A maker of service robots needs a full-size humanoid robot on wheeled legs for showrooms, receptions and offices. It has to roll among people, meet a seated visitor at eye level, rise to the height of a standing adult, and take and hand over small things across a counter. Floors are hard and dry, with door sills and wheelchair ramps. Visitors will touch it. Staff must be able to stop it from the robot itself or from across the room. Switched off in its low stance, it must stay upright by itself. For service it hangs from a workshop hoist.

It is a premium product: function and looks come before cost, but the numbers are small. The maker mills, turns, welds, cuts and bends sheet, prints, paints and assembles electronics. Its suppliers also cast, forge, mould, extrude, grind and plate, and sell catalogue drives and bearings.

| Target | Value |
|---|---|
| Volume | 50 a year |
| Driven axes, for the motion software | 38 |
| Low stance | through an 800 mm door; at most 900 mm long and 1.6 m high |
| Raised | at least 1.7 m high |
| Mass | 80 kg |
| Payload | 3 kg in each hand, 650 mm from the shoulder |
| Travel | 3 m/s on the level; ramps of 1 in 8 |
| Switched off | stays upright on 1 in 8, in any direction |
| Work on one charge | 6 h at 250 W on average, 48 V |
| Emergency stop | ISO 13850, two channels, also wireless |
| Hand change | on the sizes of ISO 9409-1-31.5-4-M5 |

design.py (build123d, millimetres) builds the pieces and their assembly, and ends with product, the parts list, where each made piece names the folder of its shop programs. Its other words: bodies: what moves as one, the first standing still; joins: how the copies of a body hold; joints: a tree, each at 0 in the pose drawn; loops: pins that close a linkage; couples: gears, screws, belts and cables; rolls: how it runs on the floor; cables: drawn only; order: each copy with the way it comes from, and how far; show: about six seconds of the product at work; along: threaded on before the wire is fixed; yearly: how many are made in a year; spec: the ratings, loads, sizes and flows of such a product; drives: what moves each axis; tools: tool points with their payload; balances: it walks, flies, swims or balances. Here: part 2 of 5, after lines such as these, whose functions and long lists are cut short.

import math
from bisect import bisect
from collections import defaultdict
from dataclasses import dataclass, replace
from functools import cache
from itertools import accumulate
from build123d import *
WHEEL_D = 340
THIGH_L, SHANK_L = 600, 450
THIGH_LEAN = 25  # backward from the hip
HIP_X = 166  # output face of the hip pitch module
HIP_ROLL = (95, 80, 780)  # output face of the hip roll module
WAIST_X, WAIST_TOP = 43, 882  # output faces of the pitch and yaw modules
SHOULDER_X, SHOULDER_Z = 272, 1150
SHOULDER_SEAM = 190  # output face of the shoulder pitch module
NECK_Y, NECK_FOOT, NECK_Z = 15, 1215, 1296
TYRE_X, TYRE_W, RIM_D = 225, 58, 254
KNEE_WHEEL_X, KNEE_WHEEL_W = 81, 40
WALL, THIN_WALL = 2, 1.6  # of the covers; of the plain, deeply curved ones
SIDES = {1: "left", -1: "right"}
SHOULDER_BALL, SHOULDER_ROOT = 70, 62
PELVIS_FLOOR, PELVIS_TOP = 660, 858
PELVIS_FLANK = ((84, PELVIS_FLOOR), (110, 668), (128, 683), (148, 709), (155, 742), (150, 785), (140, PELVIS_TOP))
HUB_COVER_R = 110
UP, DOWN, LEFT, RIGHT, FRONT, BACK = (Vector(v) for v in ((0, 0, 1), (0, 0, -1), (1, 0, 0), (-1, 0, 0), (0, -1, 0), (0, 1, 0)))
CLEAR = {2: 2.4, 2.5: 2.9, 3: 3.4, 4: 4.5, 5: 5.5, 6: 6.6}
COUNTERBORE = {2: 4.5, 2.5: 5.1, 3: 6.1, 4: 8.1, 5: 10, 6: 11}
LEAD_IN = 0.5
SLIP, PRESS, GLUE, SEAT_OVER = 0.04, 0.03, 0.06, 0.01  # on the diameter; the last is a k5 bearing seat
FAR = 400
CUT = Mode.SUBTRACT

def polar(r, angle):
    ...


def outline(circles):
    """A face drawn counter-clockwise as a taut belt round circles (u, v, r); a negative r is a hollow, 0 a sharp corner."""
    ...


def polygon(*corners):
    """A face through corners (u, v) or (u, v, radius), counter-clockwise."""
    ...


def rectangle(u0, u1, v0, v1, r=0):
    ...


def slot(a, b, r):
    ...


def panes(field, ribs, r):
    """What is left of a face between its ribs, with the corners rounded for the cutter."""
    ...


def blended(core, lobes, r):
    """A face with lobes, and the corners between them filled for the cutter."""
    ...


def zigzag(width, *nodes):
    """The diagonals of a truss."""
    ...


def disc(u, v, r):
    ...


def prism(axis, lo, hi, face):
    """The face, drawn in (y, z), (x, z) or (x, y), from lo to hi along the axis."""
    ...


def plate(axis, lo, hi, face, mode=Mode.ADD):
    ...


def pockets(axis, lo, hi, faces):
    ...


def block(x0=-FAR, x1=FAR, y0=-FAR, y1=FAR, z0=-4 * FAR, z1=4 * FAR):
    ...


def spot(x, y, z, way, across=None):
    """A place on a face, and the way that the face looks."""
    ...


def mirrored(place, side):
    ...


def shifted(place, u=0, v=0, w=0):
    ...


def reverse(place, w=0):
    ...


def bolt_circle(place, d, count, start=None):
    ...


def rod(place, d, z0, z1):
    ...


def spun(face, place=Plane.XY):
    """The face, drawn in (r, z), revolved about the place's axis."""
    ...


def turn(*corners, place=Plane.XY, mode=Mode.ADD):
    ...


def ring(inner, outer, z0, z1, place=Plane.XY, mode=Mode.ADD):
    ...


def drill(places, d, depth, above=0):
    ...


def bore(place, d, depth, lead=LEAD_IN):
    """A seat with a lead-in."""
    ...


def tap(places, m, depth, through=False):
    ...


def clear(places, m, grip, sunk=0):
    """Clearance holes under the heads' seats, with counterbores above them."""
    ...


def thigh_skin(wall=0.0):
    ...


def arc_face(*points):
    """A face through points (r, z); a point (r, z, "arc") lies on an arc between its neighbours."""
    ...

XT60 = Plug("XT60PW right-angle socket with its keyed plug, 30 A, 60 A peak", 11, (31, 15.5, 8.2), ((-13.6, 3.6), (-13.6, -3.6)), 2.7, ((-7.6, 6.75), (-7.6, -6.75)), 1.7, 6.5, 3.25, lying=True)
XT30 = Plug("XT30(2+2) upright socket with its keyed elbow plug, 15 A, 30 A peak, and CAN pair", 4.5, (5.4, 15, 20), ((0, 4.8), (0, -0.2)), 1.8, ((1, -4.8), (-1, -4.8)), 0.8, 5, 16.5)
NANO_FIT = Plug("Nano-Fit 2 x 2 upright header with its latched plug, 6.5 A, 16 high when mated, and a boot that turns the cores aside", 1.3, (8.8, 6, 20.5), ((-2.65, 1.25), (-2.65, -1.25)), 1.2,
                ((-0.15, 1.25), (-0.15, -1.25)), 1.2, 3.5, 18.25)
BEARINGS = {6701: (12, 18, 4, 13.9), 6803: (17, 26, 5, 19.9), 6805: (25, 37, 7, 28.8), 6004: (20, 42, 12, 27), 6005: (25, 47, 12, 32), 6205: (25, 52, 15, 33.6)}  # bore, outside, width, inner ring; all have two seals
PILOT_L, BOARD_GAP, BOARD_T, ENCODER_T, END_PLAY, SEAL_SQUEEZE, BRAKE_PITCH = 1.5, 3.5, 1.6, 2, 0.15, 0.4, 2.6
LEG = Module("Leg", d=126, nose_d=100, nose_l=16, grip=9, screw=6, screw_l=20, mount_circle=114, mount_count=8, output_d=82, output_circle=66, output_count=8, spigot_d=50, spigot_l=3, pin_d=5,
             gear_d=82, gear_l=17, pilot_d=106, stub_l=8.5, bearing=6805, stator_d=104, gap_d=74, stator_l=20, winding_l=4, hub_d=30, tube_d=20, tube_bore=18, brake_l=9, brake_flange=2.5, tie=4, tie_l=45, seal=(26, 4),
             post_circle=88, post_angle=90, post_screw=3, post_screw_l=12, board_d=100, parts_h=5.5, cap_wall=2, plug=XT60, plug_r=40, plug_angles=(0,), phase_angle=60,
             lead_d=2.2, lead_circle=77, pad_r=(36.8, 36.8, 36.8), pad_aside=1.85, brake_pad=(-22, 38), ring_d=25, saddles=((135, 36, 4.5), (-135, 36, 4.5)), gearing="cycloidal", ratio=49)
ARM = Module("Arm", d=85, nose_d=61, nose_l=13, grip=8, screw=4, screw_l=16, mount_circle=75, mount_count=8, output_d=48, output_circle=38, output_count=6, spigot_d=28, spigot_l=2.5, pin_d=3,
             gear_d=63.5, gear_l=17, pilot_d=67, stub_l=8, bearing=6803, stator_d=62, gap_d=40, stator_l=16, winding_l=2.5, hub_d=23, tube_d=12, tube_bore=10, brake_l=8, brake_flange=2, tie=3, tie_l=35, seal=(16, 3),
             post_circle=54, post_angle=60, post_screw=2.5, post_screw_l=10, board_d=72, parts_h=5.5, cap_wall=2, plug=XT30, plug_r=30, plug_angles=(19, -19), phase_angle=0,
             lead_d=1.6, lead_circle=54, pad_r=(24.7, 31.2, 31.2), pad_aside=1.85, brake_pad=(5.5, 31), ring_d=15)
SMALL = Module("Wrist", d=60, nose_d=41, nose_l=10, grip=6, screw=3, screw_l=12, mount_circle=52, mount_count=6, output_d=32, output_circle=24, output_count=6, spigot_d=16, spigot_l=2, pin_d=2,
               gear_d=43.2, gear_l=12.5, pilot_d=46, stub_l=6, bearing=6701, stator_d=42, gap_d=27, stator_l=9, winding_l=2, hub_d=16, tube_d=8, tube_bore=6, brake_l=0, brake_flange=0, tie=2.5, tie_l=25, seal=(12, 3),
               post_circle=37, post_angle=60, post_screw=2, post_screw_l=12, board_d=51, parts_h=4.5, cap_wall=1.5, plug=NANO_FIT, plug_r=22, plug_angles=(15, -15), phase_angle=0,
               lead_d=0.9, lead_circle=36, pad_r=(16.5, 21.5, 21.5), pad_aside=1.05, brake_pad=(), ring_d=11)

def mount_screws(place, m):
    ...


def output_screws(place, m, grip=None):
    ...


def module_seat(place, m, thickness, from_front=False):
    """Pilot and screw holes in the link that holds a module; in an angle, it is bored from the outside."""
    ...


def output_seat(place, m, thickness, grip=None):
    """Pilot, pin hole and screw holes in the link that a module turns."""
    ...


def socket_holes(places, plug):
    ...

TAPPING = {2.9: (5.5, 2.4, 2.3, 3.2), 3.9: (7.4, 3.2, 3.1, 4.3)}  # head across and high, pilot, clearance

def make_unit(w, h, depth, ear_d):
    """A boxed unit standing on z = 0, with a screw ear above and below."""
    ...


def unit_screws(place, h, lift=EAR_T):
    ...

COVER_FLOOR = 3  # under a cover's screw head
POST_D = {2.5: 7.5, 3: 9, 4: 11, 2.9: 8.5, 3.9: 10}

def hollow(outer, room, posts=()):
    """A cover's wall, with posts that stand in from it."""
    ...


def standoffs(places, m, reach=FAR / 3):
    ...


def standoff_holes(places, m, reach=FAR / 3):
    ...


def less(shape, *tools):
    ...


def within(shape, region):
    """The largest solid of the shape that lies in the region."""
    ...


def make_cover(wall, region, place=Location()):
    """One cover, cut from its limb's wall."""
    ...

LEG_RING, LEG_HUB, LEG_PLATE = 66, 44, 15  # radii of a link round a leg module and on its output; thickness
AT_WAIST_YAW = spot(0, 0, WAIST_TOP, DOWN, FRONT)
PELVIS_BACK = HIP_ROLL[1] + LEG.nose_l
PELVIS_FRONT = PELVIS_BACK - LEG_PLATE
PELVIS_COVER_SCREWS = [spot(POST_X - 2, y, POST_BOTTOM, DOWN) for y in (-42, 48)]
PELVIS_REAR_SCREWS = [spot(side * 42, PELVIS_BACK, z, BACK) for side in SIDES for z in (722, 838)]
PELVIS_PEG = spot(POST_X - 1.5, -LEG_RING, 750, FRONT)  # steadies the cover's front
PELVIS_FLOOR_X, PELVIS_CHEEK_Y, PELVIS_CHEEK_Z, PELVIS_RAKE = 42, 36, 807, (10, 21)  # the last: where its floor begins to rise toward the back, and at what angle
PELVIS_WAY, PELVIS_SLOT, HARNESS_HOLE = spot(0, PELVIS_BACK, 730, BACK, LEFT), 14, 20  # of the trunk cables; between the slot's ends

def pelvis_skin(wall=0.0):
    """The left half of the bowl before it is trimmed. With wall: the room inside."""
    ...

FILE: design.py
def pelvis_outline(wall=0.0):
    flank, (start, angle) = [(x - wall, max(z, PELVIS_FLOOR + wall)) for x, z in PELVIS_FLANK], PELVIS_RAKE
    face = Face(Wire([Edge.make_spline([Vector(p) for p in flank]), *Wire.make_polygon([flank[-1], (0, PELVIS_TOP), (0, flank[0][1]), flank[0]], close=False).edges()]))
    return prism("y", -FAR, 60, face).cut(block(z1=wall).moved(Pos(0, start, PELVIS_FLOOR) * Rot(angle, 0, 0)))


def make_pelvis_cover():
    """A bowl from thigh to thigh, with a keel down its middle. The torso's skirt turns over its top; its flanks stand in front of the hips, which roll behind them."""
    closed = [block(x1=PELVIS_FLOOR_X), block(z0=PELVIS_CHEEK_Z)]  # its floor between the hips, and its sides above them
    room = less(pelvis_skin(WALL), *(part.cut(pelvis_outline(WALL)) for part in closed))
    half = within(pelvis_skin(), pelvis_outline())
    outer, room = (solid.fuse(solid.mirror(Plane.YZ)) for solid in (half, within(room, block(x0=0))))
    with BuildPart() as cover:
        add(hollow(outer, room, standoffs([*PELVIS_COVER_SCREWS, PELVIS_PEG], 4)))
        add(rod(PELVIS_PEG, 6, -7, 0))
        plate("y", -FAR, 0, polygon((-42, 800, 12), (42, 800, 12), (84, 819, 12), (84, 900), (-84, 900), (-84, 819, 12)), CUT)  # where the waist passes
        add(block(y0=PELVIS_CHEEK_Y, z0=PELVIS_CHEEK_Z - 1), mode=CUT)  # the belly panel swings past
        add(standoff_holes(PELVIS_COVER_SCREWS, 4), mode=CUT)
    return cover.part


def make_pelvis_rear_cover():
    x, _, z = HIP_ROLL
    front, back, r = PELVIS_FRONT + 6, PELVIS_BACK - LEG.nose_l - LEG.back + 30, LEG_RING + 4
    with BuildPart() as cover:
        plate("y", front, back, slot((-x, z), (x, z), r))
        fillet(cover.faces().sort_by(Axis.Y)[-1].edges(), 34)
        offset(amount=-THIN_WALL, openings=cover.faces().sort_by(Axis.Y)[0])
        add([rod(p, POST_D[4], 0, back - PELVIS_BACK - 21) for p in PELVIS_REAR_SCREWS])
        add([Solid.make_box(2, 50, 8).translate((p.origin.X - 1, PELVIS_BACK + 4, z + r - 9 if p.origin.Z > z else z - r + 1)) for p in PELVIS_REAR_SCREWS])
        add(standoff_holes(PELVIS_REAR_SCREWS, 4), mode=CUT)
    return cover.part


# ---------------------------------------------------------------- Legs, in the thigh's and the shank's frames
KNEE_DRIVE, CRANK_R, CRANK_LEAD = 150, 50, 42.5  # below the hip; the crank's angle ahead of the thigh's line
AT_THIGH = spot(HIP_X, 0, 0, LEFT, DOWN)
AT_KNEE_DRIVE = spot(122, 0, -KNEE_DRIVE, LEFT, DOWN)
CRANK_WAY = Vector(0, -math.sin(math.radians(CRANK_LEAD)), math.cos(math.radians(CRANK_LEAD)))
AT_CRANK = spot(122, 0, -KNEE_DRIVE, LEFT, CRANK_WAY)
THIGH_INNER = AT_KNEE_DRIVE.origin.X - LEG.nose_l
THIGH_SPLIT, THIGH_WEB, THIGH_OUTER = THIGH_INNER + LEG_PLATE, 186, 190
THIGH_FRONT, THIGH_WALL, WALLS_TO = -67, 3, 460
THIGH_RIM, THIGH_BOSS, THIGH_BAR = 6, 7.2, 9  # the plate's edge; the walls at their ribs, which let the rod pass; the trusses' bars
SHANK_INNER, SHANK_OUTER = 149, 175
KNEE_R, INNER_BEARING, OUTER_BEARING, WHEEL_BEARING = 34, 6205, 6005, 6004  # the inner one takes 6.6 of the rod's 11.2 kN, and bears 7.8
KNEE_LIP = 2  # behind the inner bearing
KNEE_COLLAR = THIGH_INNER + KNEE_LIP + BEARINGS[INNER_BEARING][2]
KNEE_PIN_D, KNEE_PIN_L, KNEE_PIN_HEAD, KNEE_PIN_SUNK = 16, 31, 2.5, 2.5  # the last: from under its head down to its screw's seat
ROD_T, ROD_EYE_R, ROD_PLAY, KNEE_BUSH_L = 11, 12.5, 0.5, 10
ROD_W, ROD_BODY, ROD_NECK = 18, 22, 82  # between its necks, which pass crank and shank, it is twice as thick
FORK_W, CHEEK_T = ROD_T + 2 * ROD_PLAY, 10.5
KNEE_PIN_SEAT, KNEE_PIN_UNDER = KNEE_PIN_L - FORK_W, 0.03  # its depth in the shank; ground so much under its size


def thigh_back(s):
    """The beam's rear face, s below the hip."""
    return -THIGH_FRONT - max(s - 200, 0) * (-THIGH_FRONT - KNEE_R) / (THIGH_L - 200)


def on_walls(s):
    """The middles of a rib on the front wall and of one on the rear wall."""
    return [spot(THIGH_SPLIT, y, -s, RIGHT) for y in (THIGH_FRONT + THIGH_BOSS / 2, thigh_back(s) - THIGH_BOSS / 2)]


THIGH_PLATE_SCREWS = [p for s in (235, 340, 448) for p in on_walls(s)]
THIGH_DOWELS = [p for s in (288, 394) for p in on_walls(s)]  # they carry the box's shear
THIGH_TOP_SCREWS = [spot(THIGH_SPLIT, y, 70 - KNEE_DRIVE, RIGHT) for y in (-10, 10)]  # they hold the knee module's ring against the rod's tilt
FAIRING_SPLIT, FAIRING_SEAM = 262, 8
FAIRING_SCREWS = {(upper, front): [*(spot(THIGH_OUTER, y, -s, LEFT) for s in outer), spot(THIGH_INNER, y, -inner, RIGHT)]
                  for upper, outer, inner in ((True, (112, 215), 246), (False, (330, 500), 375)) for front, y in ((True, -28), (False, 22))}
DRUM_SCREWS = [spot(THIGH_INNER, y, -KNEE_DRIVE - 66, RIGHT) for y in (-42, 42)]
THIGH_WAY = 250  # below the hip: where the harness leaves
THIGH_GRIP, THIGH_FLOOR = 10, 4  # the plate under its screws, and in its pocket
AT_THIGH_WAY, AT_THIGH_CLIP = spot(THIGH_INNER, 0, -THIGH_WAY, RIGHT), spot(THIGH_INNER + THIGH_FLOOR, 5, -448, LEFT, BACK)


def thigh_lower_outline(inset=0):
    return [(THIGH_FRONT + 10, -WALLS_TO, 10 - inset), (0, -THIGH_L, KNEE_R - inset), (thigh_back(200) - 10, -200, 10 - inset)]


def thigh_box_outline():
    return blended(outline([(0, -KNEE_DRIVE, -THIGH_FRONT), *thigh_lower_outline()]), [slot(*((p.origin.Y, p.origin.Z) for p in THIGH_TOP_SCREWS), 5)], 10)


def thigh_truss(top, bars, diagonals):
    """The windows of a side of the thigh: between cross bars so far below the hip, and diagonals that start from the front."""
    field = outline([(0, -KNEE_DRIVE, -THIGH_FRONT - THIGH_BAR), *thigh_lower_outline(THIGH_BAR)])
    nodes = [(thigh_back(s) - THIGH_BAR / 2 if k % 2 else THIGH_FRONT + THIGH_BAR / 2, -s) for k, s in enumerate(diagonals)]
    solid = [rectangle(-FAR, FAR, -top, 0), rectangle(-FAR, FAR, -2 * THIGH_L, KNEE_R + 12 - THIGH_L)]
    return panes(field, [*solid, *(slot((-FAR, -s), (FAR, -s), THIGH_BAR / 2 + 1) for s in bars), *zigzag(THIGH_BAR, *nodes)], 8.5)


def make_thigh_beam():
    """A channel with ribbed walls and a trussed web; the thigh plate closes it to a box round the knee's crank and rod."""
    room, seat, low = -THIGH_FRONT - THIGH_WALL, SHANK_OUTER + 1, WALLS_TO - 4
    channel = outline([(0, -KNEE_DRIVE, room), (10 - room, -low, 10), (-25, -554, 10), (19, -554, 10), (thigh_back(low) - THIGH_WALL - 10, -low, 10), (room - 10, -200, 10)])
    ribs = [slot((p.origin.Y, p.origin.Z), (2 * p.origin.Y, p.origin.Z), THIGH_BOSS / 2) for p in THIGH_PLATE_SCREWS + THIGH_DOWELS]
    with BuildPart() as beam:
        plate("x", HIP_X, THIGH_OUTER, outline([(0, 0, LEG_HUB), (0, -KNEE_DRIVE, -THIGH_FRONT), *thigh_lower_outline(), (0, -KNEE_DRIVE, -THIGH_FRONT)]))
        plate("x", THIGH_SPLIT, HIP_X, thigh_box_outline())
        add([block(x1=seat, z1=-WALLS_TO), block(x0=HIP_X + LEG.grip, z0=0)], mode=CUT)
        pockets("x", HIP_X, THIGH_WEB, panes(outline([(0, 0, LEG_HUB - THIGH_BAR), (0, -KNEE_DRIVE, -THIGH_FRONT - THIGH_BAR)]), [disc(0, 0, LEG_HUB + 2), Face(thigh_box_outline().outer_wire().offset_2d(0.5))], 8.5))
        pockets("x", THIGH_SPLIT, THIGH_WEB, panes(channel, ribs, 8.5))
        pockets("x", THIGH_WEB, THIGH_OUTER, thigh_truss(222, (330, 500), (222, 330, 415, 500)) + [disc(0, -172, 34)])
        output_seat(AT_THIGH, LEG, THIGH_OUTER - HIP_X)
        plate("x", THIGH_OUTER - 12, THIGH_OUTER, polygon((0, 0), (-24, -29, 7), (-7, -46, 7), (-7, -125, 6.8), (7, -125, 6.8), (7, -46, 7), (24, -29, 7)), CUT)  # way for the harness, over two screws' heads
        bore(spot(seat, 0, -THIGH_L, RIGHT), BEARINGS[OUTER_BEARING][1], BEARINGS[OUTER_BEARING][2] + END_PLAY)
        drill([spot(THIGH_OUTER, 0, -THIGH_L, LEFT)], BEARINGS[OUTER_BEARING][1] - 6, 3)
        tap(THIGH_PLATE_SCREWS + THIGH_TOP_SCREWS, 4, 12)
        drill(THIGH_DOWELS, 4 - 0.02, 9)
        tap([p for places in FAIRING_SCREWS.values() for p in places[:2]], 4, THIGH_OUTER - THIGH_WEB, through=True)
    return beam.part


def make_thigh_plate():
    floor, (_, bearing_d, _, _) = THIGH_INNER + THIGH_FLOOR, BEARINGS[INNER_BEARING]
    bosses = [slot((p.origin.Y, p.origin.Z), (2 * p.origin.Y, p.origin.Z), r) for places, r in ((THIGH_PLATE_SCREWS, 8), (THIGH_DOWELS, 5)) for p in places]
    ends = [rectangle(-FAR, FAR, -KNEE_DRIVE - 58, 0), disc(0, -KNEE_DRIVE, LEG_RING), disc(0, -THIGH_L, KNEE_R)]
    with BuildPart() as lid:
        plate("x", THIGH_INNER, THIGH_SPLIT, thigh_box_outline())
        pockets("x", floor, THIGH_SPLIT, panes(outline([(0, -KNEE_DRIVE, -THIGH_FRONT - THIGH_RIM), *thigh_lower_outline(THIGH_RIM)]), bosses + ends, 8.5))
        pockets("x", THIGH_INNER, floor, [window for pane in thigh_truss(268, (375, 448), (268, 375, 448, 554)) for window in panes(pane, bosses, 8.5)])
        module_seat(AT_KNEE_DRIVE, LEG, LEG_PLATE)
        drill([spot(THIGH_SPLIT, 0, -KNEE_DRIVE, LEFT)], LEG.d, LEG_PLATE - LEG.grip)
        bore(spot(THIGH_SPLIT, 0, -THIGH_L, LEFT), bearing_d, LEG_PLATE - KNEE_LIP)
        drill([spot(THIGH_INNER, 0, -THIGH_L, RIGHT)], bearing_d - 6, KNEE_LIP)
        for y, z in ((p.origin.Y, p.origin.Z) for p in THIGH_PLATE_SCREWS):
            plate("x", THIGH_INNER, THIGH_SPLIT - THIGH_GRIP, slot((y, z), (1.2 * y, z), 4.5), CUT)
        plate("x", THIGH_INNER, THIGH_SPLIT - THIGH_GRIP, rectangle(-30, 30, THIGH_TOP_SCREWS[0].origin.Z - 4.5, 0, 4.5), CUT)
        clear([p.offset(THIGH_GRIP) for p in THIGH_PLATE_SCREWS + THIGH_TOP_SCREWS], 4, THIGH_GRIP)
        drill([reverse(p) for p in THIGH_DOWELS], 4 + SLIP, 9)
        drill([AT_THIGH_WAY], HARNESS_HOLE, THIGH_FLOOR)
        tap([AT_THIGH_CLIP], 3, THIGH_FLOOR, through=True)
        tap([places[2] for places in FAIRING_SCREWS.values()] + DRUM_SCREWS, 4, THIGH_FLOOR, through=True)
    return lid.part


def make_knee_crank():
    """On the knee module's output, with its arm along x. It is forked, so that its pin is held on both sides of the rod."""
    top, middle, floor = LEG_PLATE + FORK_W + CHEEK_T, LEG_PLATE + FORK_W / 2, LEG_PLATE + FORK_W + CHEEK_T + ROD_PLAY - KNEE_PIN_L
    with BuildPart() as crank:
        plate("z", 0, LEG.grip, outline([(0, 0, 41), (CRANK_R, 0, ROD_EYE_R)]))
        plate("z", LEG.grip, top, slot((-10, 0), (CRANK_R, 0), ROD_EYE_R))
        plate("y", -FAR, FAR, slot((FORK_W / 2, middle), (FAR, middle), FORK_W / 2), CUT)
        bore(reverse(Plane.XY), LEG.spigot_d, LEG.spigot_l + 0.5)
        clear(output_screws(Plane.XY, LEG), LEG.screw, LEG.grip, top)
        drill([shifted(reverse(Plane.XY), -LEG.output_circle / 2)], LEG.pin_d + 0.1, LEG.spigot_l + 1)
        bore(spot(CRANK_R, 0, top, UP), KNEE_PIN_D + 0.01, top - floor)
        tap([spot(CRANK_R, 0, floor, UP)], 6, floor, through=True)
    return crank.part


def make_link_rod(length, eye_r, hole_d, half_width, thickness, neck=0, body=0):
    """With a neck of that length at each end, it is as thick as body between them, against buckling."""
    blend, step = 2 * eye_r, (body - thickness) / 2
    reach = math.sqrt((eye_r + blend) ** 2 - (half_width + blend) ** 2) + 0.01
    flank = [(0, 0, eye_r), (reach, -half_width - blend, -blend), (length - reach, -half_width - blend, -blend)]
    with BuildPart() as link:
        plate("z", 0, thickness, outline(flank + [(length - u, -v, r) for u, v, r in flank]))
        if neck:
            plate("z", -step, thickness + step, rectangle(neck, length - neck, -half_width, half_width))
        for x in (0, length):
            bore(spot(x, 0, thickness, UP), hole_d, thickness, 0.3) if thickness > 5 else drill([spot(x, 0, thickness, UP)], hole_d, thickness)
    return link.part


def make_knee_rod():
    """Pin-ended it buckles at 33 kN, three times what the drive's peak puts on it."""
    return make_link_rod(THIGH_L - KNEE_DRIVE, ROD_EYE_R, KNEE_PIN_D + 2, ROD_W / 2, ROD_T, ROD_NECK, ROD_BODY)


def make_knee_pin():
    """Its head begins at z = 0. A screw through it holds its end down on the floor of its seat."""
    r, hole, sunk = (KNEE_PIN_D - KNEE_PIN_UNDER) / 2, CLEAR[6] / 2, COUNTERBORE[6] / 2
    with BuildPart() as pin:
        turn((hole, -KNEE_PIN_L), (r, -KNEE_PIN_L, LEAD_IN), (r, 0, 0.25), (r + 2.5, 0), (r + 2.5, KNEE_PIN_HEAD, 0.3), (sunk, KNEE_PIN_HEAD), (sunk, -KNEE_PIN_SUNK, 0.4), (hole, -KNEE_PIN_SUNK))
    return pin.part


KNEE_WHEEL_SEAT = KNEE_WHEEL_X + 18  # shoulder of the knee wheel's bearings
KNEE_NUT_SEAT = KNEE_WHEEL_X - 18
KNEE_WASHER_T = 8
KNEE_THREAD = (12, 1.75, KNEE_NUT_SEAT - KNEE_WASHER_T - 17, KNEE_NUT_SEAT - 2)  # size, pitch, from, to
SHANK_BORE, KNEE_COLLAR_D = 29, 32  # the shank's seat is also the shoulder of the 6005 bearing (DIN 5418), and the collar that of the 6205
KNEE_SEATS = (BEARINGS[OUTER_BEARING][0] + SEAT_OVER, BEARINGS[WHEEL_BEARING][0] - SEAT_OVER, SHANK_BORE + 0.05)  # knee bearings, wheel bearings, shank

KNEE_END, KNEE_HOLLOW = SHANK_OUTER + 1 + BEARINGS[OUTER_BEARING][2], (17, 80)  # drilled from that end: across and deep


def make_knee_shaft_blank():
    journal, axle, seat, collar, thread = (d / 2 for d in (*KNEE_SEATS, KNEE_COLLAR_D, KNEE_THREAD[0]))
    with BuildPart() as shaft:
        turn((0, KNEE_THREAD[2]), (thread, KNEE_THREAD[2], 1), (thread, KNEE_NUT_SEAT + 1), (axle, KNEE_NUT_SEAT + 1, LEAD_IN), (axle, KNEE_WHEEL_SEAT), (journal, KNEE_WHEEL_SEAT, LEAD_IN), (journal, KNEE_COLLAR),
             (collar, KNEE_COLLAR, 0.3), (collar, SHANK_INNER, 0.3), (seat, SHANK_INNER), (seat, SHANK_OUTER + 1, 0.3), (journal, SHANK_OUTER + 1), (journal, KNEE_END, LEAD_IN), (0, KNEE_END))
    return shaft.part


def make_knee_shaft():
    """Along z, which is the robot's x. Pressed into the shank; it turns in the thigh and carries the knee wheel."""
    d, depth = KNEE_HOLLOW
    with BuildPart() as shaft:
        add(make_knee_shaft_blank())
        turn((0, -depth - 0.3 * d), (d / 2, -depth), (d / 2, 0), (0, 0), place=Plane.XY.offset(KNEE_END), mode=CUT)
    return shaft.part


def make_spacer(bore_d, length):
    """Bears on the inner rings of the knee wheel's bearings."""
    with BuildPart() as spacer:
        turn((bore_d / 2, 0), (13, 0, 0.3), (13, length, 0.3), (bore_d / 2, length))
    return spacer.part


def make_wheel_spacer():
    return make_spacer(20.2, 12)


def make_knee_washer():
    return make_spacer(12.5, KNEE_WASHER_T)


SHANK_PIN = polar(CRANK_R, 180 - (90 - THIGH_LEAN - CRANK_LEAD))
SHANK_HUMP_Y, BOX_Y, BOX_Z, BOX_SIZE, BOX_FLOOR = -215, -219, 62, (97, 88, 34), 3.5
BOX_SCREWS = [spot(SHANK_OUTER, BOX_Y + y, BOX_Z + 11, LEFT) for y in (-14, 14)]
AT_AXLE = spot(SHANK_OUTER, -SHANK_L, 0, LEFT, BACK)
AXLE_SPIGOT, AXLE_GRIP = 30, 14
AXLE_SCREWS = bolt_circle(reverse(AT_AXLE, -AXLE_GRIP), 54, 6)
SHIELD_SCREWS = bolt_circle(reverse(AT_AXLE, SHANK_INNER - SHANK_OUTER), 72, 3, 60)
SHANK_CHORD, SHANK_BAR = 6, 3.5
SHANK_NODES = ((-66, -2), (-128, 62), (-172, 25), (-205, 78), (-233, 78), (-268, 23), (-318, 66), (-358, 1), (-408, 48))  # of its truss
AT_SHANK_CLIP = spot(SHANK_INNER, -128, 58, RIGHT, DOWN.rotate(Axis.X, -15))


def shank_outline(grow=0):
    return outline([(0, 0, 30 + grow), (SHANK_HUMP_Y, 58, 30 + grow), (-SHANK_L, 0, 43 + grow), (SHANK_HUMP_Y, -376, -400 + grow)])


def make_shank():
    thickness = SHANK_OUTER - SHANK_INNER
    bosses = [slot((0, 0), SHANK_PIN, 19), rectangle(SHANK_PIN[0] - 20, FAR, -FAR, FAR), disc(-SHANK_L, 0, 42), disc(AT_SHANK_CLIP.origin.Y, AT_SHANK_CLIP.origin.Z, 5), rectangle(BOX_Y - 21, BOX_Y + 21, BOX_Z + 4, FAR, 7)]
    axle_end = disc(-SHANK_L, 0, 34) + rectangle(-SHANK_L - 70, 8 - SHANK_L, -70, 70)
    shield_bosses = [slot((y, z), (y + 2 * (y + SHANK_L), 3 * z), 5) for _, y, z in (p.origin for p in SHIELD_SCREWS)]
    with BuildPart() as shank:
        plate("x", SHANK_INNER, SHANK_OUTER, shank_outline())
        pockets("x", SHANK_INNER, SHANK_OUTER, panes(shank_outline(-SHANK_CHORD), bosses + zigzag(SHANK_BAR, *SHANK_NODES), 6.5))
        pockets("x", SHANK_INNER, SHANK_OUTER - AXLE_GRIP, panes(axle_end, shield_bosses, 6.5))
        bore(spot(SHANK_INNER, 0, 0, RIGHT), SHANK_BORE, thickness)
        bore(spot(SHANK_INNER, *SHANK_PIN, RIGHT), KNEE_PIN_D - KNEE_PIN_UNDER - PRESS, KNEE_PIN_SEAT)
        tap([spot(SHANK_OUTER, *SHANK_PIN, LEFT)], 6, thickness - KNEE_PIN_SEAT, through=True)
        bore(AT_AXLE, AXLE_SPIGOT, thickness)
        clear(AXLE_SCREWS, 6, AXLE_GRIP)
        tap(SHIELD_SCREWS, 4, 9)
        tap([AT_SHANK_CLIP], 3, 6)
        clear(BOX_SCREWS, 5, thickness)
    return shank.part


BOX_PAD_T, PAD_SQUEEZE = 4, 0.5  # of the thermal pad between the floor and the board
BOX_BOARD = spot(43, 0, BOX_FLOOR + BOX_PAD_T, UP, LEFT)
BOX_LID_SCREWS = [spot(x, way * (BOX_SIZE[1] / 2 - 5), BOX_SIZE[2], UP) for x in (5, BOX_SIZE[0] - 7) for way in (-1, 1)]
BOX_LID_T, BOX_WALL, BOX_HOLE = 2, 3, 9
WHEEL_BOARD = (38, 40, 18)  # half its length and width, and the radius of its far corners
WHEEL_BOARD_HOLES, WHEEL_SOCKET = [(x, way * y) for x, y in ((-30, 26), (23, 35.5)) for way in (-1, 1)], (30, 0)
WHEEL_BRIDGES = {"U": (25, 90), "V": (23, 180), "W": (25, 270)}  # radius and angle of each half bridge
WHEEL_TERMINAL_OUT, WHEEL_PLUGS = 8.7, {"encoder": (23, 23), "brake": (23, -23)}
BOX_WAYS = [spot(BOX_BOARD.origin.X + WHEEL_SOCKET[0], way * BOX_SIZE[1] / 2, BOX_BOARD.origin.Z + BOARD_T + XT30.cable_h, BACK * way) for way in (-1, 1)]  # of the cables


def make_driver_box():
    """Holds the hub motor's driver board, and takes its heat; its thick end is screwed to the shank."""
    length, width, height = BOX_SIZE
    half, end = width / 2 - BOX_WALL, length - 13.5
    far, near = ((BOX_BOARD.origin.X + x, y, -3.25) for x, y in WHEEL_BOARD_HOLES[1::2])
    lobes = [(BOX_WALL + 4.5, 16.5, 4.5), far, (24, half - 4.5, 4.5), (near[0] - 8, half - 4.5, 4.5), near, (near[0] + 8, half - 4.5, 4.5), (end - 5, half - 5, 5)]  # round the seats of the board's screws
    with BuildPart() as box:
        plate("z", 0, height, polygon((0, -width / 2, 5), (length, -width / 2), (length, width / 2), (0, width / 2, 5)))
        plate("z", BOX_BOARD.origin.Z, height, polygon((BOX_WALL, -half, 20), (end, -half, 5), (end, half, 5), (BOX_WALL, half, 20)), CUT)
        plate("z", height / 2, height, rectangle(end - 10, length - BOX_WALL, 8 - half, half - 8, 5), CUT)
        plate("z", BOX_FLOOR, height, outline([*((x, -y, r) for x, y, r in lobes), *lobes[::-1]]), CUT)
        tap([shifted(BOX_BOARD, *at) for at in WHEEL_BOARD_HOLES], 3, BOX_BOARD.origin.Z, through=True)
        tap(BOX_LID_SCREWS, 3, 8)
        tap([spot(length, y, 11, LEFT) for y in (-14, 14)], 5, 10)
        drill(BOX_WAYS, BOX_HOLE, BOX_WALL)
    return box.part

def wheel_board_outline():
    x, y, r = WHEEL_BOARD
    return polygon((-x, -y, r), (x, -y, 4), (x, y, 4), (-x, y, r))


def make_wheel_board():
    with BuildPart() as board:
        with BuildSketch():
            add(wheel_board_outline())
            with Locations(*WHEEL_BOARD_HOLES, *(polar(r + WHEEL_TERMINAL_OUT, angle) for r, angle in WHEEL_BRIDGES.values())):
                Circle(1.6, mode=CUT)  # for its own screws, and under those of the terminals
            with Locations(WHEEL_SOCKET), Locations(*XT30.power):
                Circle(XT30.hole / 2, mode=CUT)
        extrude(amount=BOARD_T)
    return board.part


def make_thermal_pad():
    with BuildPart() as pad:
        plate("z", -BOX_PAD_T, PAD_SQUEEZE, rectangle(-24, 16, -29, 29))
    return pad.part


def make_box_lid():
    length, width, _ = BOX_SIZE
    with BuildPart() as lid:
        plate("z", 0, BOX_LID_T, rectangle(0, length - 1, -width / 2, width / 2, 5))
        clear([p.offset(BOX_LID_T - BOX_SIZE[2]) for p in BOX_LID_SCREWS], 3, BOX_LID_T)
    return lid.part


# The wheel's own frame: z points outward along the axle from the middle of the tyre.
MOTOR_R, MOTOR_INNER, MOTOR_OUTER, MOTOR_FLANGE_T = 100, -32, 28, 8
RIM_T, RIM_BEAD, RIM_FLANGE = 2, 20.5, 5  # wall of the split rim; from its middle to each flange, and the flanges' height
VALVE_R, VALVE_D = 120, 6  # the tube's bent valve comes out between the rim's halves
RIM_SCREWS = bolt_circle(Plane.XY.offset(RIM_T), 216, 16)  # they hold the halves together against the tyre's pressure
HUB_CAP_SCREWS = bolt_circle(Plane.XY.offset(MOTOR_OUTER), 130, 3)


def make_hub_stator():
    face = SHANK_OUTER - TYRE_X
    with BuildPart() as stator:
        turn((6, face - 8), ((AXLE_SPIGOT - SLIP) / 2, face - 8, LEAD_IN), ((AXLE_SPIGOT - SLIP) / 2, face), (38, face), (38, MOTOR_INNER - 2), (20, MOTOR_INNER - 2), (20, -20), (85, -20), (85, 16), (20, 16), (20, 22), (0, 22), (0, -10), (6, -10))
        drill(bolt_circle(reverse(Plane.XY, face), 54, 6), 6, 14)
    return stator.part


def make_hub_rotor():
    with BuildPart() as rotor:
        turn((20.05, MOTOR_INNER), (MOTOR_R, MOTOR_INNER, 5), (MOTOR_R, -RIM_T - MOTOR_FLANGE_T), (114, -RIM_T - MOTOR_FLANGE_T), (114, -RIM_T), (MOTOR_R - SLIP / 2, -RIM_T), (MOTOR_R - SLIP / 2, MOTOR_OUTER, 3),
             (0, MOTOR_OUTER), (0, 23), (20.05, 23), (20.05, 18), (86, 18), (86, -22), (20.05, -22))
        drill([p.offset(-2 * RIM_T) for p in RIM_SCREWS], 5, MOTOR_FLANGE_T)
        drill(HUB_CAP_SCREWS, 4, 9)
    return rotor.part


def make_rim_blank():
    r, edge = RIM_D / 2, RIM_BEAD + 2.5
    with BuildPart() as blank:
        turn((MOTOR_R, 0, 0.3), (r, 0, LEAD_IN), (r, RIM_BEAD), (r + RIM_FLANGE, RIM_BEAD, LEAD_IN), (r + RIM_FLANGE, edge, LEAD_IN), (r - RIM_T, edge, LEAD_IN), (r - RIM_T, RIM_T, 1), (MOTOR_R, RIM_T))
    return blank.part


def make_rim_half():
    """Two of them, back to back, take the tyre's beads between their flanges."""
    with BuildPart() as rim:
        add(make_rim_blank())
        plate("z", 0, VALVE_D / 2 + 1, slot((VALVE_R, 0), (FAR, 0), VALVE_D / 2 + 1), CUT)
        clear(RIM_SCREWS, 5, RIM_T)
    return rim.part


def make_tyre():
    r, seat, half, lip = WHEEL_D / 2, RIM_D / 2 - 0.1, TYRE_W / 2, RIM_D / 2 + RIM_FLANGE + 0.2
    wall = [(seat, RIM_BEAD), (lip, RIM_BEAD), (lip, half - 4), (r - 27, half, "arc"), (r - 12, half - 5)]
    air = [(seat + 1.3, RIM_BEAD - 7), (lip + 3, RIM_BEAD - 2.5), (r - 26, half - 4), (r - 16.5, half - 9.5), (r - 9, 7.5)]
    with BuildPart() as tyre:
        add(spun(arc_face(*((u, -v, *arc) for u, v, *arc in wall), (r, 0, "arc"), *wall[::-1])))
        add(spun(polygon(*((u, -v) for u, v in air), *air[::-1])), mode=CUT)
        stem, mouth = spot(VALVE_R, 0, 0, LEFT), spot(VALVE_R, 0, 0, UP)
        add([rod(stem, VALVE_D - 1, 0, seat + 1 - VALVE_R), rod(mouth, VALVE_D, -VALVE_D / 2, RIM_BEAD)])
        add([rod(stem, 2, 0, 12), rod(mouth, 3, -1.5, RIM_BEAD)], mode=CUT)
        for z in (-6, 4):
            ring(WHEEL_D - 7, WHEEL_D + 2, z, z + 2, mode=CUT)
        sipe = Solid.make_box(6, 2, 15, Plane.XY.rotated((25, -33, 0))).translate((r - 3, 0, 8))
        add([s.rotate(Axis.Z, 10 * k) for s in (sipe, sipe.mirror(Plane.XY)) for k in range(36)], mode=CUT)
    return tyre.part


def make_hub_cap():
    outer = spun(arc_face((0, 34), (HUB_COVER_R, 34), (HUB_COVER_R, 39), (62, 63, "arc"), (0, 73)))
    room = spun(arc_face((0, 33), (HUB_COVER_R - WALL, 33), (HUB_COVER_R - WALL, 37.8), (61.2, 61.1, "arc"), (0, 73 - WALL)))
    with BuildPart() as cap:
        add(hollow(outer, room, standoffs(HUB_CAP_SCREWS, 4)))
        add([rod(p, POST_D[4], 0, 10) for p in HUB_CAP_SCREWS])
        add(standoff_holes(HUB_CAP_SCREWS, 4), mode=CUT)
    return cap.part


def make_hub_shield():
    """The fixed dome and boss on the wheel's inner side, in the shank's frame."""
    axle = spot(0, -SHANK_L, 0, LEFT, BACK)
    outer = spun(arc_face((0, 122), (44, 122), (46.8, 123.2, "arc"), (48, 126), (48, 145), (84, 159, "arc"), (HUB_COVER_R, 179), (HUB_COVER_R, 185), (0, 185)), axle)
    room = spun(arc_face((0, 122 + THIN_WALL), (44.5, 122 + THIN_WALL), (48 - THIN_WALL, 125.5), (48 - THIN_WALL, 146.2), (83.2, 160.4, "arc"), (HUB_COVER_R - THIN_WALL, 179.8), (HUB_COVER_R - THIN_WALL, 186), (0, 186)), axle)
    with BuildPart() as shield:
        add(hollow(outer, room, standoffs(SHIELD_SCREWS, 4)))
        plate("x", SHANK_INNER, 190, shank_outline(1.5), CUT)
        plate("x", 132, 190, polygon((40 - SHANK_L, 2), (70 - SHANK_L, 6), (70 - SHANK_L, 22), (40 - SHANK_L, 18)), CUT)  # way for the motor's cable
        add(standoff_holes(SHIELD_SCREWS, 4), mode=CUT)
    return shield.part


ROLLER_D, ROLLERS = 20, 22  # in each of two rows
OMNI_RIM, OMNI_WEB = WHEEL_D / 2 - ROLLER_D - 2, 5.5  # the last: half the web's thickness


def make_knee_wheel():
    half, seat = KNEE_WHEEL_W / 2 - 2, BEARINGS[WHEEL_BEARING][1] / 2
    with BuildPart() as wheel:
        turn((seat, -half), (28, -half), (30, -OMNI_WEB), (OMNI_RIM - 19, -OMNI_WEB), (OMNI_RIM - 15, -half), (OMNI_RIM, -half), (OMNI_RIM, half), (OMNI_RIM - 15, half), (OMNI_RIM - 19, OMNI_WEB), (30, OMNI_WEB), (28, half), (seat, half),
             (seat, 6), (seat - 2.5, 6), (seat - 2.5, -6), (seat, -6))
        drill(bolt_circle(Plane.XY.offset(OMNI_WEB), 172, 6), 68, 2 * OMNI_WEB)
    return wheel.part


def make_rollers():
    r = WHEEL_D / 2 - ROLLER_D / 2
    roller = spun(polygon((0, -15), (8, -15), (ROLLER_D / 2, -5), (ROLLER_D / 2, 5), (8, 15), (0, 15)), spot(r, 0, 0, BACK, LEFT))
    with BuildPart() as rollers:
        ring(2 * OMNI_RIM, 2 * r + 6, -5, 5)
        add([roller.translate((0, 0, way * (KNEE_WHEEL_W - ROLLER_D + 0.6) / 2)).rotate(Axis.Z, (k + (way < 0) / 2) * 360 / ROLLERS) for way in (1, -1) for k in range(ROLLERS)])
    return rollers.part


DRUM_R, DRUM_END = 67.5, 20


def make_knee_motor_cover():
    axis = spot(0, 0, -KNEE_DRIVE, LEFT, BACK)
    with BuildPart() as drum:
        add(spun(polygon((0, DRUM_END), (DRUM_R, DRUM_END, 12), (DRUM_R, THIGH_INNER), (DRUM_R - WALL, THIGH_INNER), (DRUM_R - WALL, DRUM_END + WALL, 12 - WALL), (0, DRUM_END + WALL)), axis))
        ring(2 * DRUM_R - 1.6, 2 * DRUM_R + 2, 48, 50, axis, CUT)
        add([prism("x", THIGH_INNER - COVER_FLOOR, THIGH_INNER, slot((0.92 * p.origin.Y, p.origin.Z + 5), (p.origin.Y, p.origin.Z), 6)) for p in DRUM_SCREWS])
        clear([p.offset(COVER_FLOOR) for p in DRUM_SCREWS], 4, COVER_FLOOR)
        plate("z", -KNEE_DRIVE - DRUM_R - 2, 10 - KNEE_DRIVE - DRUM_R, slot((34.5, -7), (34.5, 7), 5), CUT)  # for the harness
    return drum.part


THIGH_BANDS = ((234, 236), (248, 258), (278, 298), (315, 317))
THIGH_SWEEP = ((168, -130), (164, -70), (154, -25), (140, 8), (123, 42), (103, 74), (78, 102))  # the fairing's top edge round the pelvis: x, and how far below the hip
THIGH_FLUTE = (163, 355, 500, 17.5, 5)  # down the lower front: x, from and to below the hip, radius and depth


def thigh_scoop(grow=0):
    edge = [Vector(x + grow, -s - grow) for x, s in THIGH_SWEEP]
    return prism("y", -FAR, FAR, Face(Wire([Edge.make_spline(edge[::-1]), *Wire.make_polygon([edge[0], (0, edge[0].Y), (0, edge[-1].Y), edge[-1]], close=False).edges()])))


@cache
def thigh_wall():
    screws, (x, top, bottom, r, deep) = [p for places in FAIRING_SCREWS.values() for p in places], THIGH_FLUTE
    bands = [block(z0=-to, z1=-start).cut(thigh_skin(0.8)) for start, to in THIGH_BANDS]
    rear = prism("x", 0, HIP_X + 1, polygon((FAIRING_SEAM, -96), (45, -96, 30), (100, -190), (100, 150), (FAIRING_SEAM, 150)))  # room for the hip roll module
    knee = prism("y", -FAR, FAR, polygon((40, -390), (40, -700), (180, -700), (180, -462), (146, -462)))
    flute, backing = (prism("y", -FAR, -20, slot((x, -top), (x, -bottom), r + t)).cut(thigh_skin(deep + t)) for t in (0, WALL))
    drum = rod(spot(0, 0, -KNEE_DRIVE, LEFT), 2 * DRUM_R + 3, 0, THIGH_INNER + 12)
    cables = [rod(AT_THIGH_WAY, 17, 0, THIGH_INNER)]
    wall = hollow(thigh_skin(), thigh_skin(WALL).cut(backing), standoffs(screws, 4, 40))
    return less(wall, bands, thigh_scoop(), rear, knee, flute, [drum, *cables], standoff_holes(screws, 4, 40))


def make_fairing(upper, front):
    heights = dict(z0=-FAIRING_SPLIT) if upper else dict(z1=-FAIRING_SPLIT)
    return make_cover(thigh_wall(), block(**heights, **(dict(y1=FAIRING_SEAM) if front else dict(y0=FAIRING_SEAM))))


# ---------------------------------------------------------------- Torso
FRAME_X, SIDE_T, FRAME_Y = 68, 8, 100  # inner face of the side plates, their thickness, their front and rear edges
SIDE_X, SIDE_FLOOR = FRAME_X + SIDE_T, 3
BASE_TOP = WAIST_TOP + LEG.nose_l
TRAY_Z, DECK_T = 1011, 8
AT_NECK_YAW = spot(0, NECK_Y, NECK_FOOT, UP, LEFT)
DECK_Z = NECK_FOOT - SMALL.nose_l + DECK_T
AT_SHOULDER_PITCH = spot(SHOULDER_SEAM, 0, SHOULDER_Z, LEFT, UP)
AT_MOUNT = spot(SIDE_X, 0, SHOULDER_Z, LEFT, BACK)
MOUNT_D, MOUNT_WALL, MOUNT_FLANGE, MOUNT_CIRCLE = 93, 2, 6, 122
MOUNT_SCREWS = bolt_circle(AT_MOUNT.offset(MOUNT_FLANGE), MOUNT_CIRCLE, 6, 0)
BASE_SCREWS = [spot(SIDE_X, y, BASE_TOP - LEG_PLATE / 2, LEFT) for y in (-8, 8, 42)]
BASE_FRONT, BASE_REAR = -44, 74
BASE_DOWELS = [spot(SIDE_X, y, BASE_TOP - LEG_PLATE / 2, LEFT) for y in (BASE_FRONT + 8, BASE_REAR - 8)]  # they carry the waist's torque into the side plates
TRAY_SCREWS = [spot(SIDE_X, y, TRAY_Z - DECK_T / 2, LEFT) for y in (-85, 85)]
DECK_SCREWS = [spot(SIDE_X, y, DECK_Z - DECK_T / 2, LEFT) for y in (-50, 58, 78)]
FRONT_T = 3
FRONT_Y = -FRAME_Y - FRONT_T
EDGE_X = FRAME_X + SIDE_T / 2
FRONT_SCREWS = [spot(EDGE_X, FRONT_Y, z, FRONT) for z in (984, 1070, 1140)]
BATTERY_SCREWS = [spot(EDGE_X, FRAME_Y + 3, z, BACK) for z in (1030, 1110)]
BACK_SCREWS = [spot(EDGE_X, FRAME_Y, z, BACK) for z in (992, 1134)]
YOKE_SCREWS = [spot(EDGE_X, FRAME_Y, 1174, BACK), spot(EDGE_X, 68, DECK_Z, UP)]
COWL_SCREWS = [spot(x, NECK_Y + 58, DECK_Z, UP) for x in (-26, 26)]
CHEST_SCREWS = [spot(x, -FRAME_Y, z, BACK) for x in (-90, 90) for z in (962, 1088)]
BELLY_SCREWS = [spot(x, -FRAME_Y, 912, BACK) for x in (-84, 84)]
AT_COMPUTER, COMPUTER_SIZE = spot(SIDE_X, 0, 1020, LEFT, BACK), (100, 100, 44)
AT_FAN, FAN_D, FAN_T = AT_COMPUTER.offset(COMPUTER_SIZE[2]), 60, 15
AT_CONVERTER, CONVERTER_SIZE = spot(SIDE_X, -76, 1050, LEFT, BACK), (38, 58, 22)
AT_CONTACTOR, CONTACTOR_SIZE = spot(SIDE_X, 76, 1050, LEFT, BACK), (36, 58, 40)
POWER_BOARD_SIZE, POWER_BOARD_R, POWER_BOARD_LIFT = (124, 110), 3, 5
AT_DEPTH_CAMERA, DEPTH_CAMERA_SIZE = spot(0, FRONT_Y - POWER_BOARD_LIFT, 1139.5, FRONT, UP), (25, 90, 25)
DEPTH_LENSES, DEPTH_LENS_D = (-27, 0, 27), 9
AT_SPEAKER, SPEAKER_SIZE = spot(0, FRONT_Y, 950, FRONT, UP), (30, 70, 18)
AT_FRONT_WAY, FRONT_WAY = spot(0, FRONT_Y, 980, FRONT, LEFT), (40, 15)  # of the trunk cables and the waist yaw's feed: between its ends, and high
AT_RESISTOR, RESISTOR_SIZE = spot(SIDE_X, 18, 937, LEFT, UP), (36, 58, 16)  # on the right side plate, which cools it
AT_RECEIVER, RECEIVER_SIZE = spot(0, -42, DECK_Z - DECK_T, DOWN, BACK), (26, 50, 20)
PRECHARGE_SIZE = (*RESISTOR_SIZE[:2], 26)  # in the same place on the left side plate
AT_RELAY, RELAY_SIZE = spot(0, 62, DECK_Z - DECK_T, DOWN, BACK), (26, 60, 24)
AT_POWER_BOARD = spot(0, FRONT_Y - POWER_BOARD_LIFT, 1050, FRONT, LEFT)
POWER_BOARD_HOLES = [(x, y) for x in (-56, 56) for y in (-49, 49)]
POWER_SOCKETS = {"waist": (XT60, 0, -36, 270), "resistor": (XT60, -46, -10, 180), "left arm": (XT30, 57, 30, 0), "right arm": (XT30, -57, 30, 180), "head": (NANO_FIT, 46, 44, 0)}  # place, and the way that it faces
POWER_STUDS, LEAD_HEIGHTS = {"plus": (-20, -36), "minus": (20, -36)}, (10.5, 17.5)  # M5 terminals, each with the trunk's lug and the battery's; a cable's height at its lug, and over the board's parts
CAN_PLUG, WAIST_CAN_PLUG = (56, 6), (36, -50)
AT_STOP, AT_RESET = (spot(x, 134, 1190, BACK, LEFT) for x in (0, 42))
SIDE_WAY, SIDE_HOLE = spot(SIDE_X, 77, 1158, LEFT), 14  # of the cables to the computers and the contactors' coils
BATTERY_TOP, BATTERY_BACK, AT_BATTERY_NOSE = 1141, 128, spot(0, 143, 1075, BACK, LEFT)
ARM_RING, ARM_HUB, SMALL_RING, SMALL_HUB = 42.5, 26, 30, 17  # radii of a link round a module and on its output
# Neck yaw, shoulder pitch and wrist roll have buffers about 3 degrees past their range
STOP_PIN_D, STOP_PIN_L, BUFFER_D, BUFFER_L, OVERRUN = 6, 20, 9, 10, 3
NECK_BUFFERS = [Plane(Pos(0, NECK_Y, DECK_Z) * Rot(0, 0, way * (90 + OVERRUN)) * Pos(23, way * (SMALL_HUB + BUFFER_D / 2))) for way in SIDES]
STOP_R, STOP_OUT, STOP_ANGLES = 45.5, 4.5, {1: (160, 270), -1: (90, 200)}  # of the shoulder's stop pins, on the left and on the right


def both(places):
    return [mirrored(p, side) for p in places for side in SIDES]


def make_torso_base():
    with BuildPart() as base:
        plate("z", BASE_TOP - LEG_PLATE, BASE_TOP, outline([(0, 0, LEG_RING), (FRAME_X, BASE_FRONT, 0), (FRAME_X, BASE_REAR, 0), (FRAME_X - 18, BASE_REAR, 0), (0, LEG_RING + 100, -100), (18 - FRAME_X, BASE_REAR, 0), (-FRAME_X, BASE_REAR, 0), (-FRAME_X, BASE_FRONT, 0)]))
        module_seat(AT_WAIST_YAW, LEG, LEG_PLATE)
        tap([p.offset(-SIDE_T) for p in both(BASE_SCREWS)], 5, 13)
        drill([p.offset(-SIDE_T) for p in both(BASE_DOWELS)], 6 - 0.02, 13)
    return base.part


def make_side_plate_blank():
    bottom = BASE_TOP - LEG_PLATE
    lugs = [rectangle(68, FAR, 1000, 1024), rectangle(-FAR, -68, 1000, 1024), rectangle(-30, 30, 1066, 4 * FAR)]  # for the tray and the units
    flange = blended(disc(0, SHOULDER_Z, MOUNT_CIRCLE / 2 - 2), [slot((0, SHOULDER_Z), (p.origin.Y, p.origin.Z), 7) for p in MOUNT_SCREWS], 12)
    units = [*unit_screws(AT_COMPUTER, COMPUTER_SIZE[1], 0), *unit_screws(AT_CONVERTER, CONVERTER_SIZE[1], 0), *unit_screws(AT_CONTACTOR, CONTACTOR_SIZE[1], 0),
             *unit_screws(AT_RESISTOR, RESISTOR_SIZE[1], 0)]
    with BuildPart() as side:
        plate("x", FRAME_X, SIDE_X, polygon((BASE_FRONT, bottom, 4), (BASE_REAR, bottom, 4), (BASE_REAR, 950, 20), (FRAME_Y, 975, 10), (FRAME_Y, 1184, 10), (88, DECK_Z, 4), (-62, DECK_Z, 4), (-FRAME_Y, 1160, 10), (-FRAME_Y, 972, 10), (-32, 930, 20), (BASE_FRONT, 900, 10)))
        pockets("x", FRAME_X, SIDE_X, panes(rectangle(-85, 85, 974, 1076), lugs, 8))
        pockets("x", FRAME_X, SIDE_X, [polygon((-72, 964, 3), (-23, 934, 5), (-23, 964, 5)), *panes(polygon((-86, 1092), (86, 1092), (86, 1142), (0, 1142), (-52, 1199), (-86, 1152)), [flange], 6)])
        bore(AT_MOUNT, MOUNT_D, SIDE_T)
        drill([SIDE_WAY], SIDE_HOLE, SIDE_T)
        tap([p.offset(-MOUNT_FLANGE) for p in MOUNT_SCREWS], 5, SIDE_T, through=True)
        tap(units, 3, SIDE_T, through=True)
        clear(BASE_SCREWS, 5, SIDE_T)
        drill(BASE_DOWELS, 6 + SLIP / 2, SIDE_T)
        clear(TRAY_SCREWS + DECK_SCREWS, 4, SIDE_T)
        tap([*(p.offset(-FRONT_T) for p in FRONT_SCREWS), *(p.offset(-3) for p in BATTERY_SCREWS), *BACK_SCREWS, *YOKE_SCREWS], 4, 9)
    return side.part


def make_side_plate():
    """The left one; the right one is the same plate, moved across, and the braking resistor lies on its flat side."""
    field = polygon((BASE_FRONT + 13, BASE_TOP + 4), (BASE_REAR - 8, BASE_TOP + 4), (BASE_REAR - 8, 959), (-16, 959), (-16, 926), (BASE_FRONT + 13, 926))
    ears = [slot((y, z), (y + math.copysign(FAR, y), z), 5.5) for _, y, z in (p.origin for p in unit_screws(AT_RESISTOR, RESISTOR_SIZE[1], 0))]
    with BuildPart() as side:
        add(make_side_plate_blank())
        pockets("x", FRAME_X + SIDE_FLOOR, SIDE_X, panes(field, ears, 6.5))
    return side.part


def make_battery_tray():
    with BuildPart() as tray:
        plate("z", TRAY_Z - DECK_T, TRAY_Z, rectangle(-FRAME_X, FRAME_X, -FRAME_Y + 2, FRAME_Y - 2, 2))
        plate("z", TRAY_Z - DECK_T, TRAY_Z, rectangle(-58, 58, -79, 79, 12), CUT)
        tap([p.offset(-SIDE_T) for p in both(TRAY_SCREWS)], 4, 10)
    return tray.part


def make_neck_deck():
    seat = [disc(0, NECK_Y, SMALL_RING + 4), rectangle(-14, 14, -FAR, FAR), *(disc(p.origin.X, p.origin.Y, 7) for p in NECK_BUFFERS)]
    with BuildPart() as deck:
        plate("z", DECK_Z - DECK_T, DECK_Z, rectangle(-FRAME_X, FRAME_X, -58, 84, 2))
        pockets("z", DECK_Z - DECK_T, DECK_Z, [*panes(rectangle(-61, 61, -35, 52), seat, 6.5), slot((-15, -45), (15, -45), 6.5), rectangle(-19, 19, 58, 76, 6.5)])
        module_seat(AT_NECK_YAW, SMALL, DECK_T)
        tap([p.offset(-SIDE_T) for p in both(DECK_SCREWS)], 4, 10)
        tap(COWL_SCREWS + unit_screws(AT_RELAY, RELAY_SIZE[1], 0) + unit_screws(AT_RECEIVER, RECEIVER_SIZE[1], 0), 3, DECK_T, through=True)
        drill(NECK_BUFFERS, STOP_PIN_D - 0.02, DECK_T)
    return deck.part


def make_front_plate():
    tapped = [*unit_screws(AT_DEPTH_CAMERA, DEPTH_CAMERA_SIZE[1], -POWER_BOARD_LIFT), *unit_screws(AT_SPEAKER, SPEAKER_SIZE[1], 0), *(shifted(AT_POWER_BOARD, *at, -POWER_BOARD_LIFT) for at in POWER_BOARD_HOLES)]
    with BuildPart() as front:
        plate("y", FRONT_Y, -FRAME_Y, polygon((-98, 903, 6), (-72, 903, 6), (-60, 936, 8), (60, 936, 8), (72, 903, 6), (98, 903, 6), (98, 1104, 6), (80, 1154, 6), (-80, 1154, 6), (-98, 1104, 6)))
        pockets("y", FRONT_Y, -FRAME_Y, [rectangle(-60, 60, 1008, 1092, 16), rectangle(-44, 44, 1104, 1126, 8), *(slot((side * 100, 992), (side * 100, 1058), 18) for side in SIDES)])
        plate("y", FRONT_Y, -FRAME_Y, slot(*((way * FRONT_WAY[0] / 2, AT_FRONT_WAY.origin.Z) for way in (-1, 1)), FRONT_WAY[1] / 2), CUT)
        clear(both(FRONT_SCREWS), 4, FRONT_T)
        drill(CHEST_SCREWS + BELLY_SCREWS, TAPPING[3.9][3], FRONT_T)
        tap(tapped, 3, FRONT_T, through=True)
    return front.part


COLLAR_SEAT, COLLAR_PILOT = SHOULDER_SEAM - ARM.nose_l + 5, 49
EYE_SEAT, EYE_R = 20, 59  # for the hoist: a DIN 580 M8 eye bolt stands on its collar on top of each shoulder mount, 30 outside the head
AT_EYE = spot(0, EYE_R, COLLAR_SEAT - EYE_SEAT / 2 - SIDE_X, BACK)


def collar_screws(z):
    return bolt_circle(Plane.XY.offset(z), 106, 3, 30)


def stop_pins(angles):
    """In the shoulder mount's frame."""
    return [spot(*polar(STOP_R, a), SHOULDER_SEAM - ARM.nose_l + ARM.grip - SIDE_X, UP) for a in sorted(angles)]


def make_shoulder_mount_blank():
    r, seat, out = MOUNT_D / 2, SHOULDER_SEAM - ARM.nose_l - SIDE_X, COLLAR_SEAT - SIDE_X
    with BuildPart() as blank:
        turn((r - MOUNT_WALL, -3), (r - SLIP / 2, -3, LEAD_IN), (r - SLIP / 2, 0), (68, 0), (68, MOUNT_FLANGE), (r, MOUNT_FLANGE), (r, out - EYE_SEAT), (EYE_R + 2, out - EYE_SEAT), (EYE_R + 2, out), (COLLAR_PILOT, out),
             (COLLAR_PILOT, seat + ARM.grip, 0.3), (ARM.nose_d / 2, seat + ARM.grip), (ARM.nose_d / 2, seat, LEAD_IN), (r - MOUNT_WALL, seat))
    return blank.part


def make_shoulder_mount():
    """A tube from the side plate out to the shoulder pitch module; y is up."""
    out, feet = COLLAR_SEAT - SIDE_X, bolt_circle(Plane.XY.offset(MOUNT_FLANGE), MOUNT_CIRCLE, 6, 0)
    ears = lambda places, r: [slot((0, 0), (p.origin.X, p.origin.Y), r) for p in places]
    with BuildPart() as mount:
        add(make_shoulder_mount_blank())
        plate("z", 0, MOUNT_FLANGE, disc(0, 0, MOUNT_CIRCLE) - blended(disc(0, 0, MOUNT_D / 2 + 4), ears(feet, 6.5), 16), CUT)
        plate("z", out - EYE_SEAT, out, disc(0, 0, MOUNT_CIRCLE) - blended(disc(0, 0, COLLAR_PILOT + 0.5), [*ears(collar_screws(0), 4), rectangle(-EYE_SEAT / 2, EYE_SEAT / 2, 0, EYE_R, 1)], 6.5), CUT)
        clear(mount_screws(Plane.XY.offset(SHOULDER_SEAM - SIDE_X), ARM), ARM.screw, ARM.grip)
        clear(feet, 5, MOUNT_FLANGE)
        tap(collar_screws(out), 3, 6)
        tap([AT_EYE], 8, EYE_R - MOUNT_D / 2 + MOUNT_WALL + 1, through=True)
        drill(stop_pins({*STOP_ANGLES[1], *STOP_ANGLES[-1]}), 4 - 0.02, 6.2)
    return mount.part


COLLAR = ((73, 146), (66.5, 164), (SHOULDER_ROOT, SHOULDER_SEAM - 1))  # radius and x at its foot, middle and lip


def make_shoulder_collar():
    (r0, x0), (r1, x1), (r2, x2) = COLLAR
    floor = COLLAR_SEAT + COVER_FLOOR
    with BuildPart() as collar:
        add(spun(arc_face((r0 - WALL, x0), (r0, x0), (r1, x1, "arc"), (r2, x2), (r2 - WALL, x2), (r2 - WALL, floor), (COLLAR_PILOT + 0.4, floor), (COLLAR_PILOT + 0.4, COLLAR_SEAT), (r2 - 1.2, COLLAR_SEAT), (r1 - WALL, x1, "arc"))))
        add(rod(AT_EYE, EYE_SEAT + 8, 0.5, FAR).translate((0, 0, SIDE_X)), mode=CUT)
        clear(collar_screws(floor), 3, COVER_FLOOR)
    return collar.part


def battery_nose(grow=0):
    """Looks out between the back shells, with the power button and the charging socket."""
    _, end, z = AT_BATTERY_NOSE.origin
    return prism("y", FRAME_Y, end + 10 * grow, slot((-18, z), (18, z), 16 + grow))


def make_battery():
    with BuildPart() as battery:
        plate("y", 3 - FRAME_Y, BATTERY_BACK, rectangle(2 - FRAME_X, FRAME_X - 2, TRAY_Z, BATTERY_TOP, 6))
        plate("y", FRAME_Y, FRAME_Y + 3, rectangle(-SIDE_X - 2, SIDE_X + 2, 1020, 1120, 4))
        add(battery_nose())
        ring(16, 19, -1, 0, shifted(AT_BATTERY_NOSE, -18), CUT)  # button
        ring(12, 20, -12, 0, shifted(AT_BATTERY_NOSE, 18), CUT)  # socket
        clear(both(BATTERY_SCREWS), 4, 3)
    return battery.part


def fan_screws(place):
    return [shifted(place, way * 25, way * 25) for way in (-1, 1)]


def make_computer():
    unit = make_unit(*COMPUTER_SIZE, 3).solid()
    with BuildPart() as computer:
        add(unit)
        add([block(x - 1.5, x + 1.5, z0=COMPUTER_SIZE[2] - 14) for x in (-42, -35, -17, -10, -3.5, 3.5, 10, 17, 35, 42)], mode=CUT)  # its heat sink
        drill(fan_screws(Plane.XY.offset(COMPUTER_SIZE[2])), 3, 8)
    return computer.part


def make_depth_camera():
    unit = make_unit(*DEPTH_CAMERA_SIZE, 3).solid()
    with BuildPart() as camera:
        add(unit)
        for along in DEPTH_LENSES:
            turn((0, 0), (DEPTH_LENS_D / 2, 0), (DEPTH_LENS_D / 2, 4, 0.4), (DEPTH_LENS_D / 2 - 1.2, 4), (DEPTH_LENS_D / 2 - 1.6, 3.4), (0, 3.4), place=spot(0, along, DEPTH_CAMERA_SIZE[2], UP))
    return camera.part


def make_fan():
    with BuildPart() as fan:
        plate("z", 0, FAN_T, rectangle(-FAN_D / 2, FAN_D / 2, -FAN_D / 2, FAN_D / 2, 4))
        ring(24, FAN_D - 3, 0, FAN_T, mode=CUT)
        add([Solid.make_box(19, 1.2, 11, Plane.XY.rotated((40, 0, 0))).translate((10.5, 3, 3)).rotate(Axis.Z, 360 * k / 7) for k in range(7)])
        clear(fan_screws(Plane.XY.offset(FAN_T)), 3, FAN_T)
    return fan.part


def make_power_board():
    with BuildPart() as board:
        with BuildSketch():
            RectangleRounded(*POWER_BOARD_SIZE, POWER_BOARD_R)
            with Locations(*POWER_BOARD_HOLES):
                Circle(1.6, mode=CUT)
        extrude(amount=BOARD_T)
        for name, (plug, *_) in POWER_SOCKETS.items():
            socket_holes([power_socket(name, Plane.XY)], plug)
    return board.part


def power_socket(name, board=AT_POWER_BOARD):
    _, x, y, angle = POWER_SOCKETS[name]
    return Plane(board.location * Pos(x, y, BOARD_T) * Rot(0, 0, angle))


def make_stop_button():
    """For a 22 mm panel hole."""
    with BuildPart() as button:
        add(spun(polygon((0, -38), (10, -38), (10, -14), (11, -14), (11, 0), (14.5, 0), (14.5, 6), (9, 6), (9, 12), (20, 12), (20, 24, 7), (0, 24))))
    return button.part


def make_reset_button():
    """For a 16 mm panel hole; flush, so that nothing presses it by chance."""
    with BuildPart() as button:
        turn((0, -26), (7, -26), (7, -12), (8, -12), (8, 0), (9, 0), (9, 2, 0.5), (6, 2), (6, 1.5), (0, 1.5))
    return button.part


SKIRT_Z, SKIRT_SLOPE = 852, 17  # the skirt's edge at the sides, and its rise toward the back
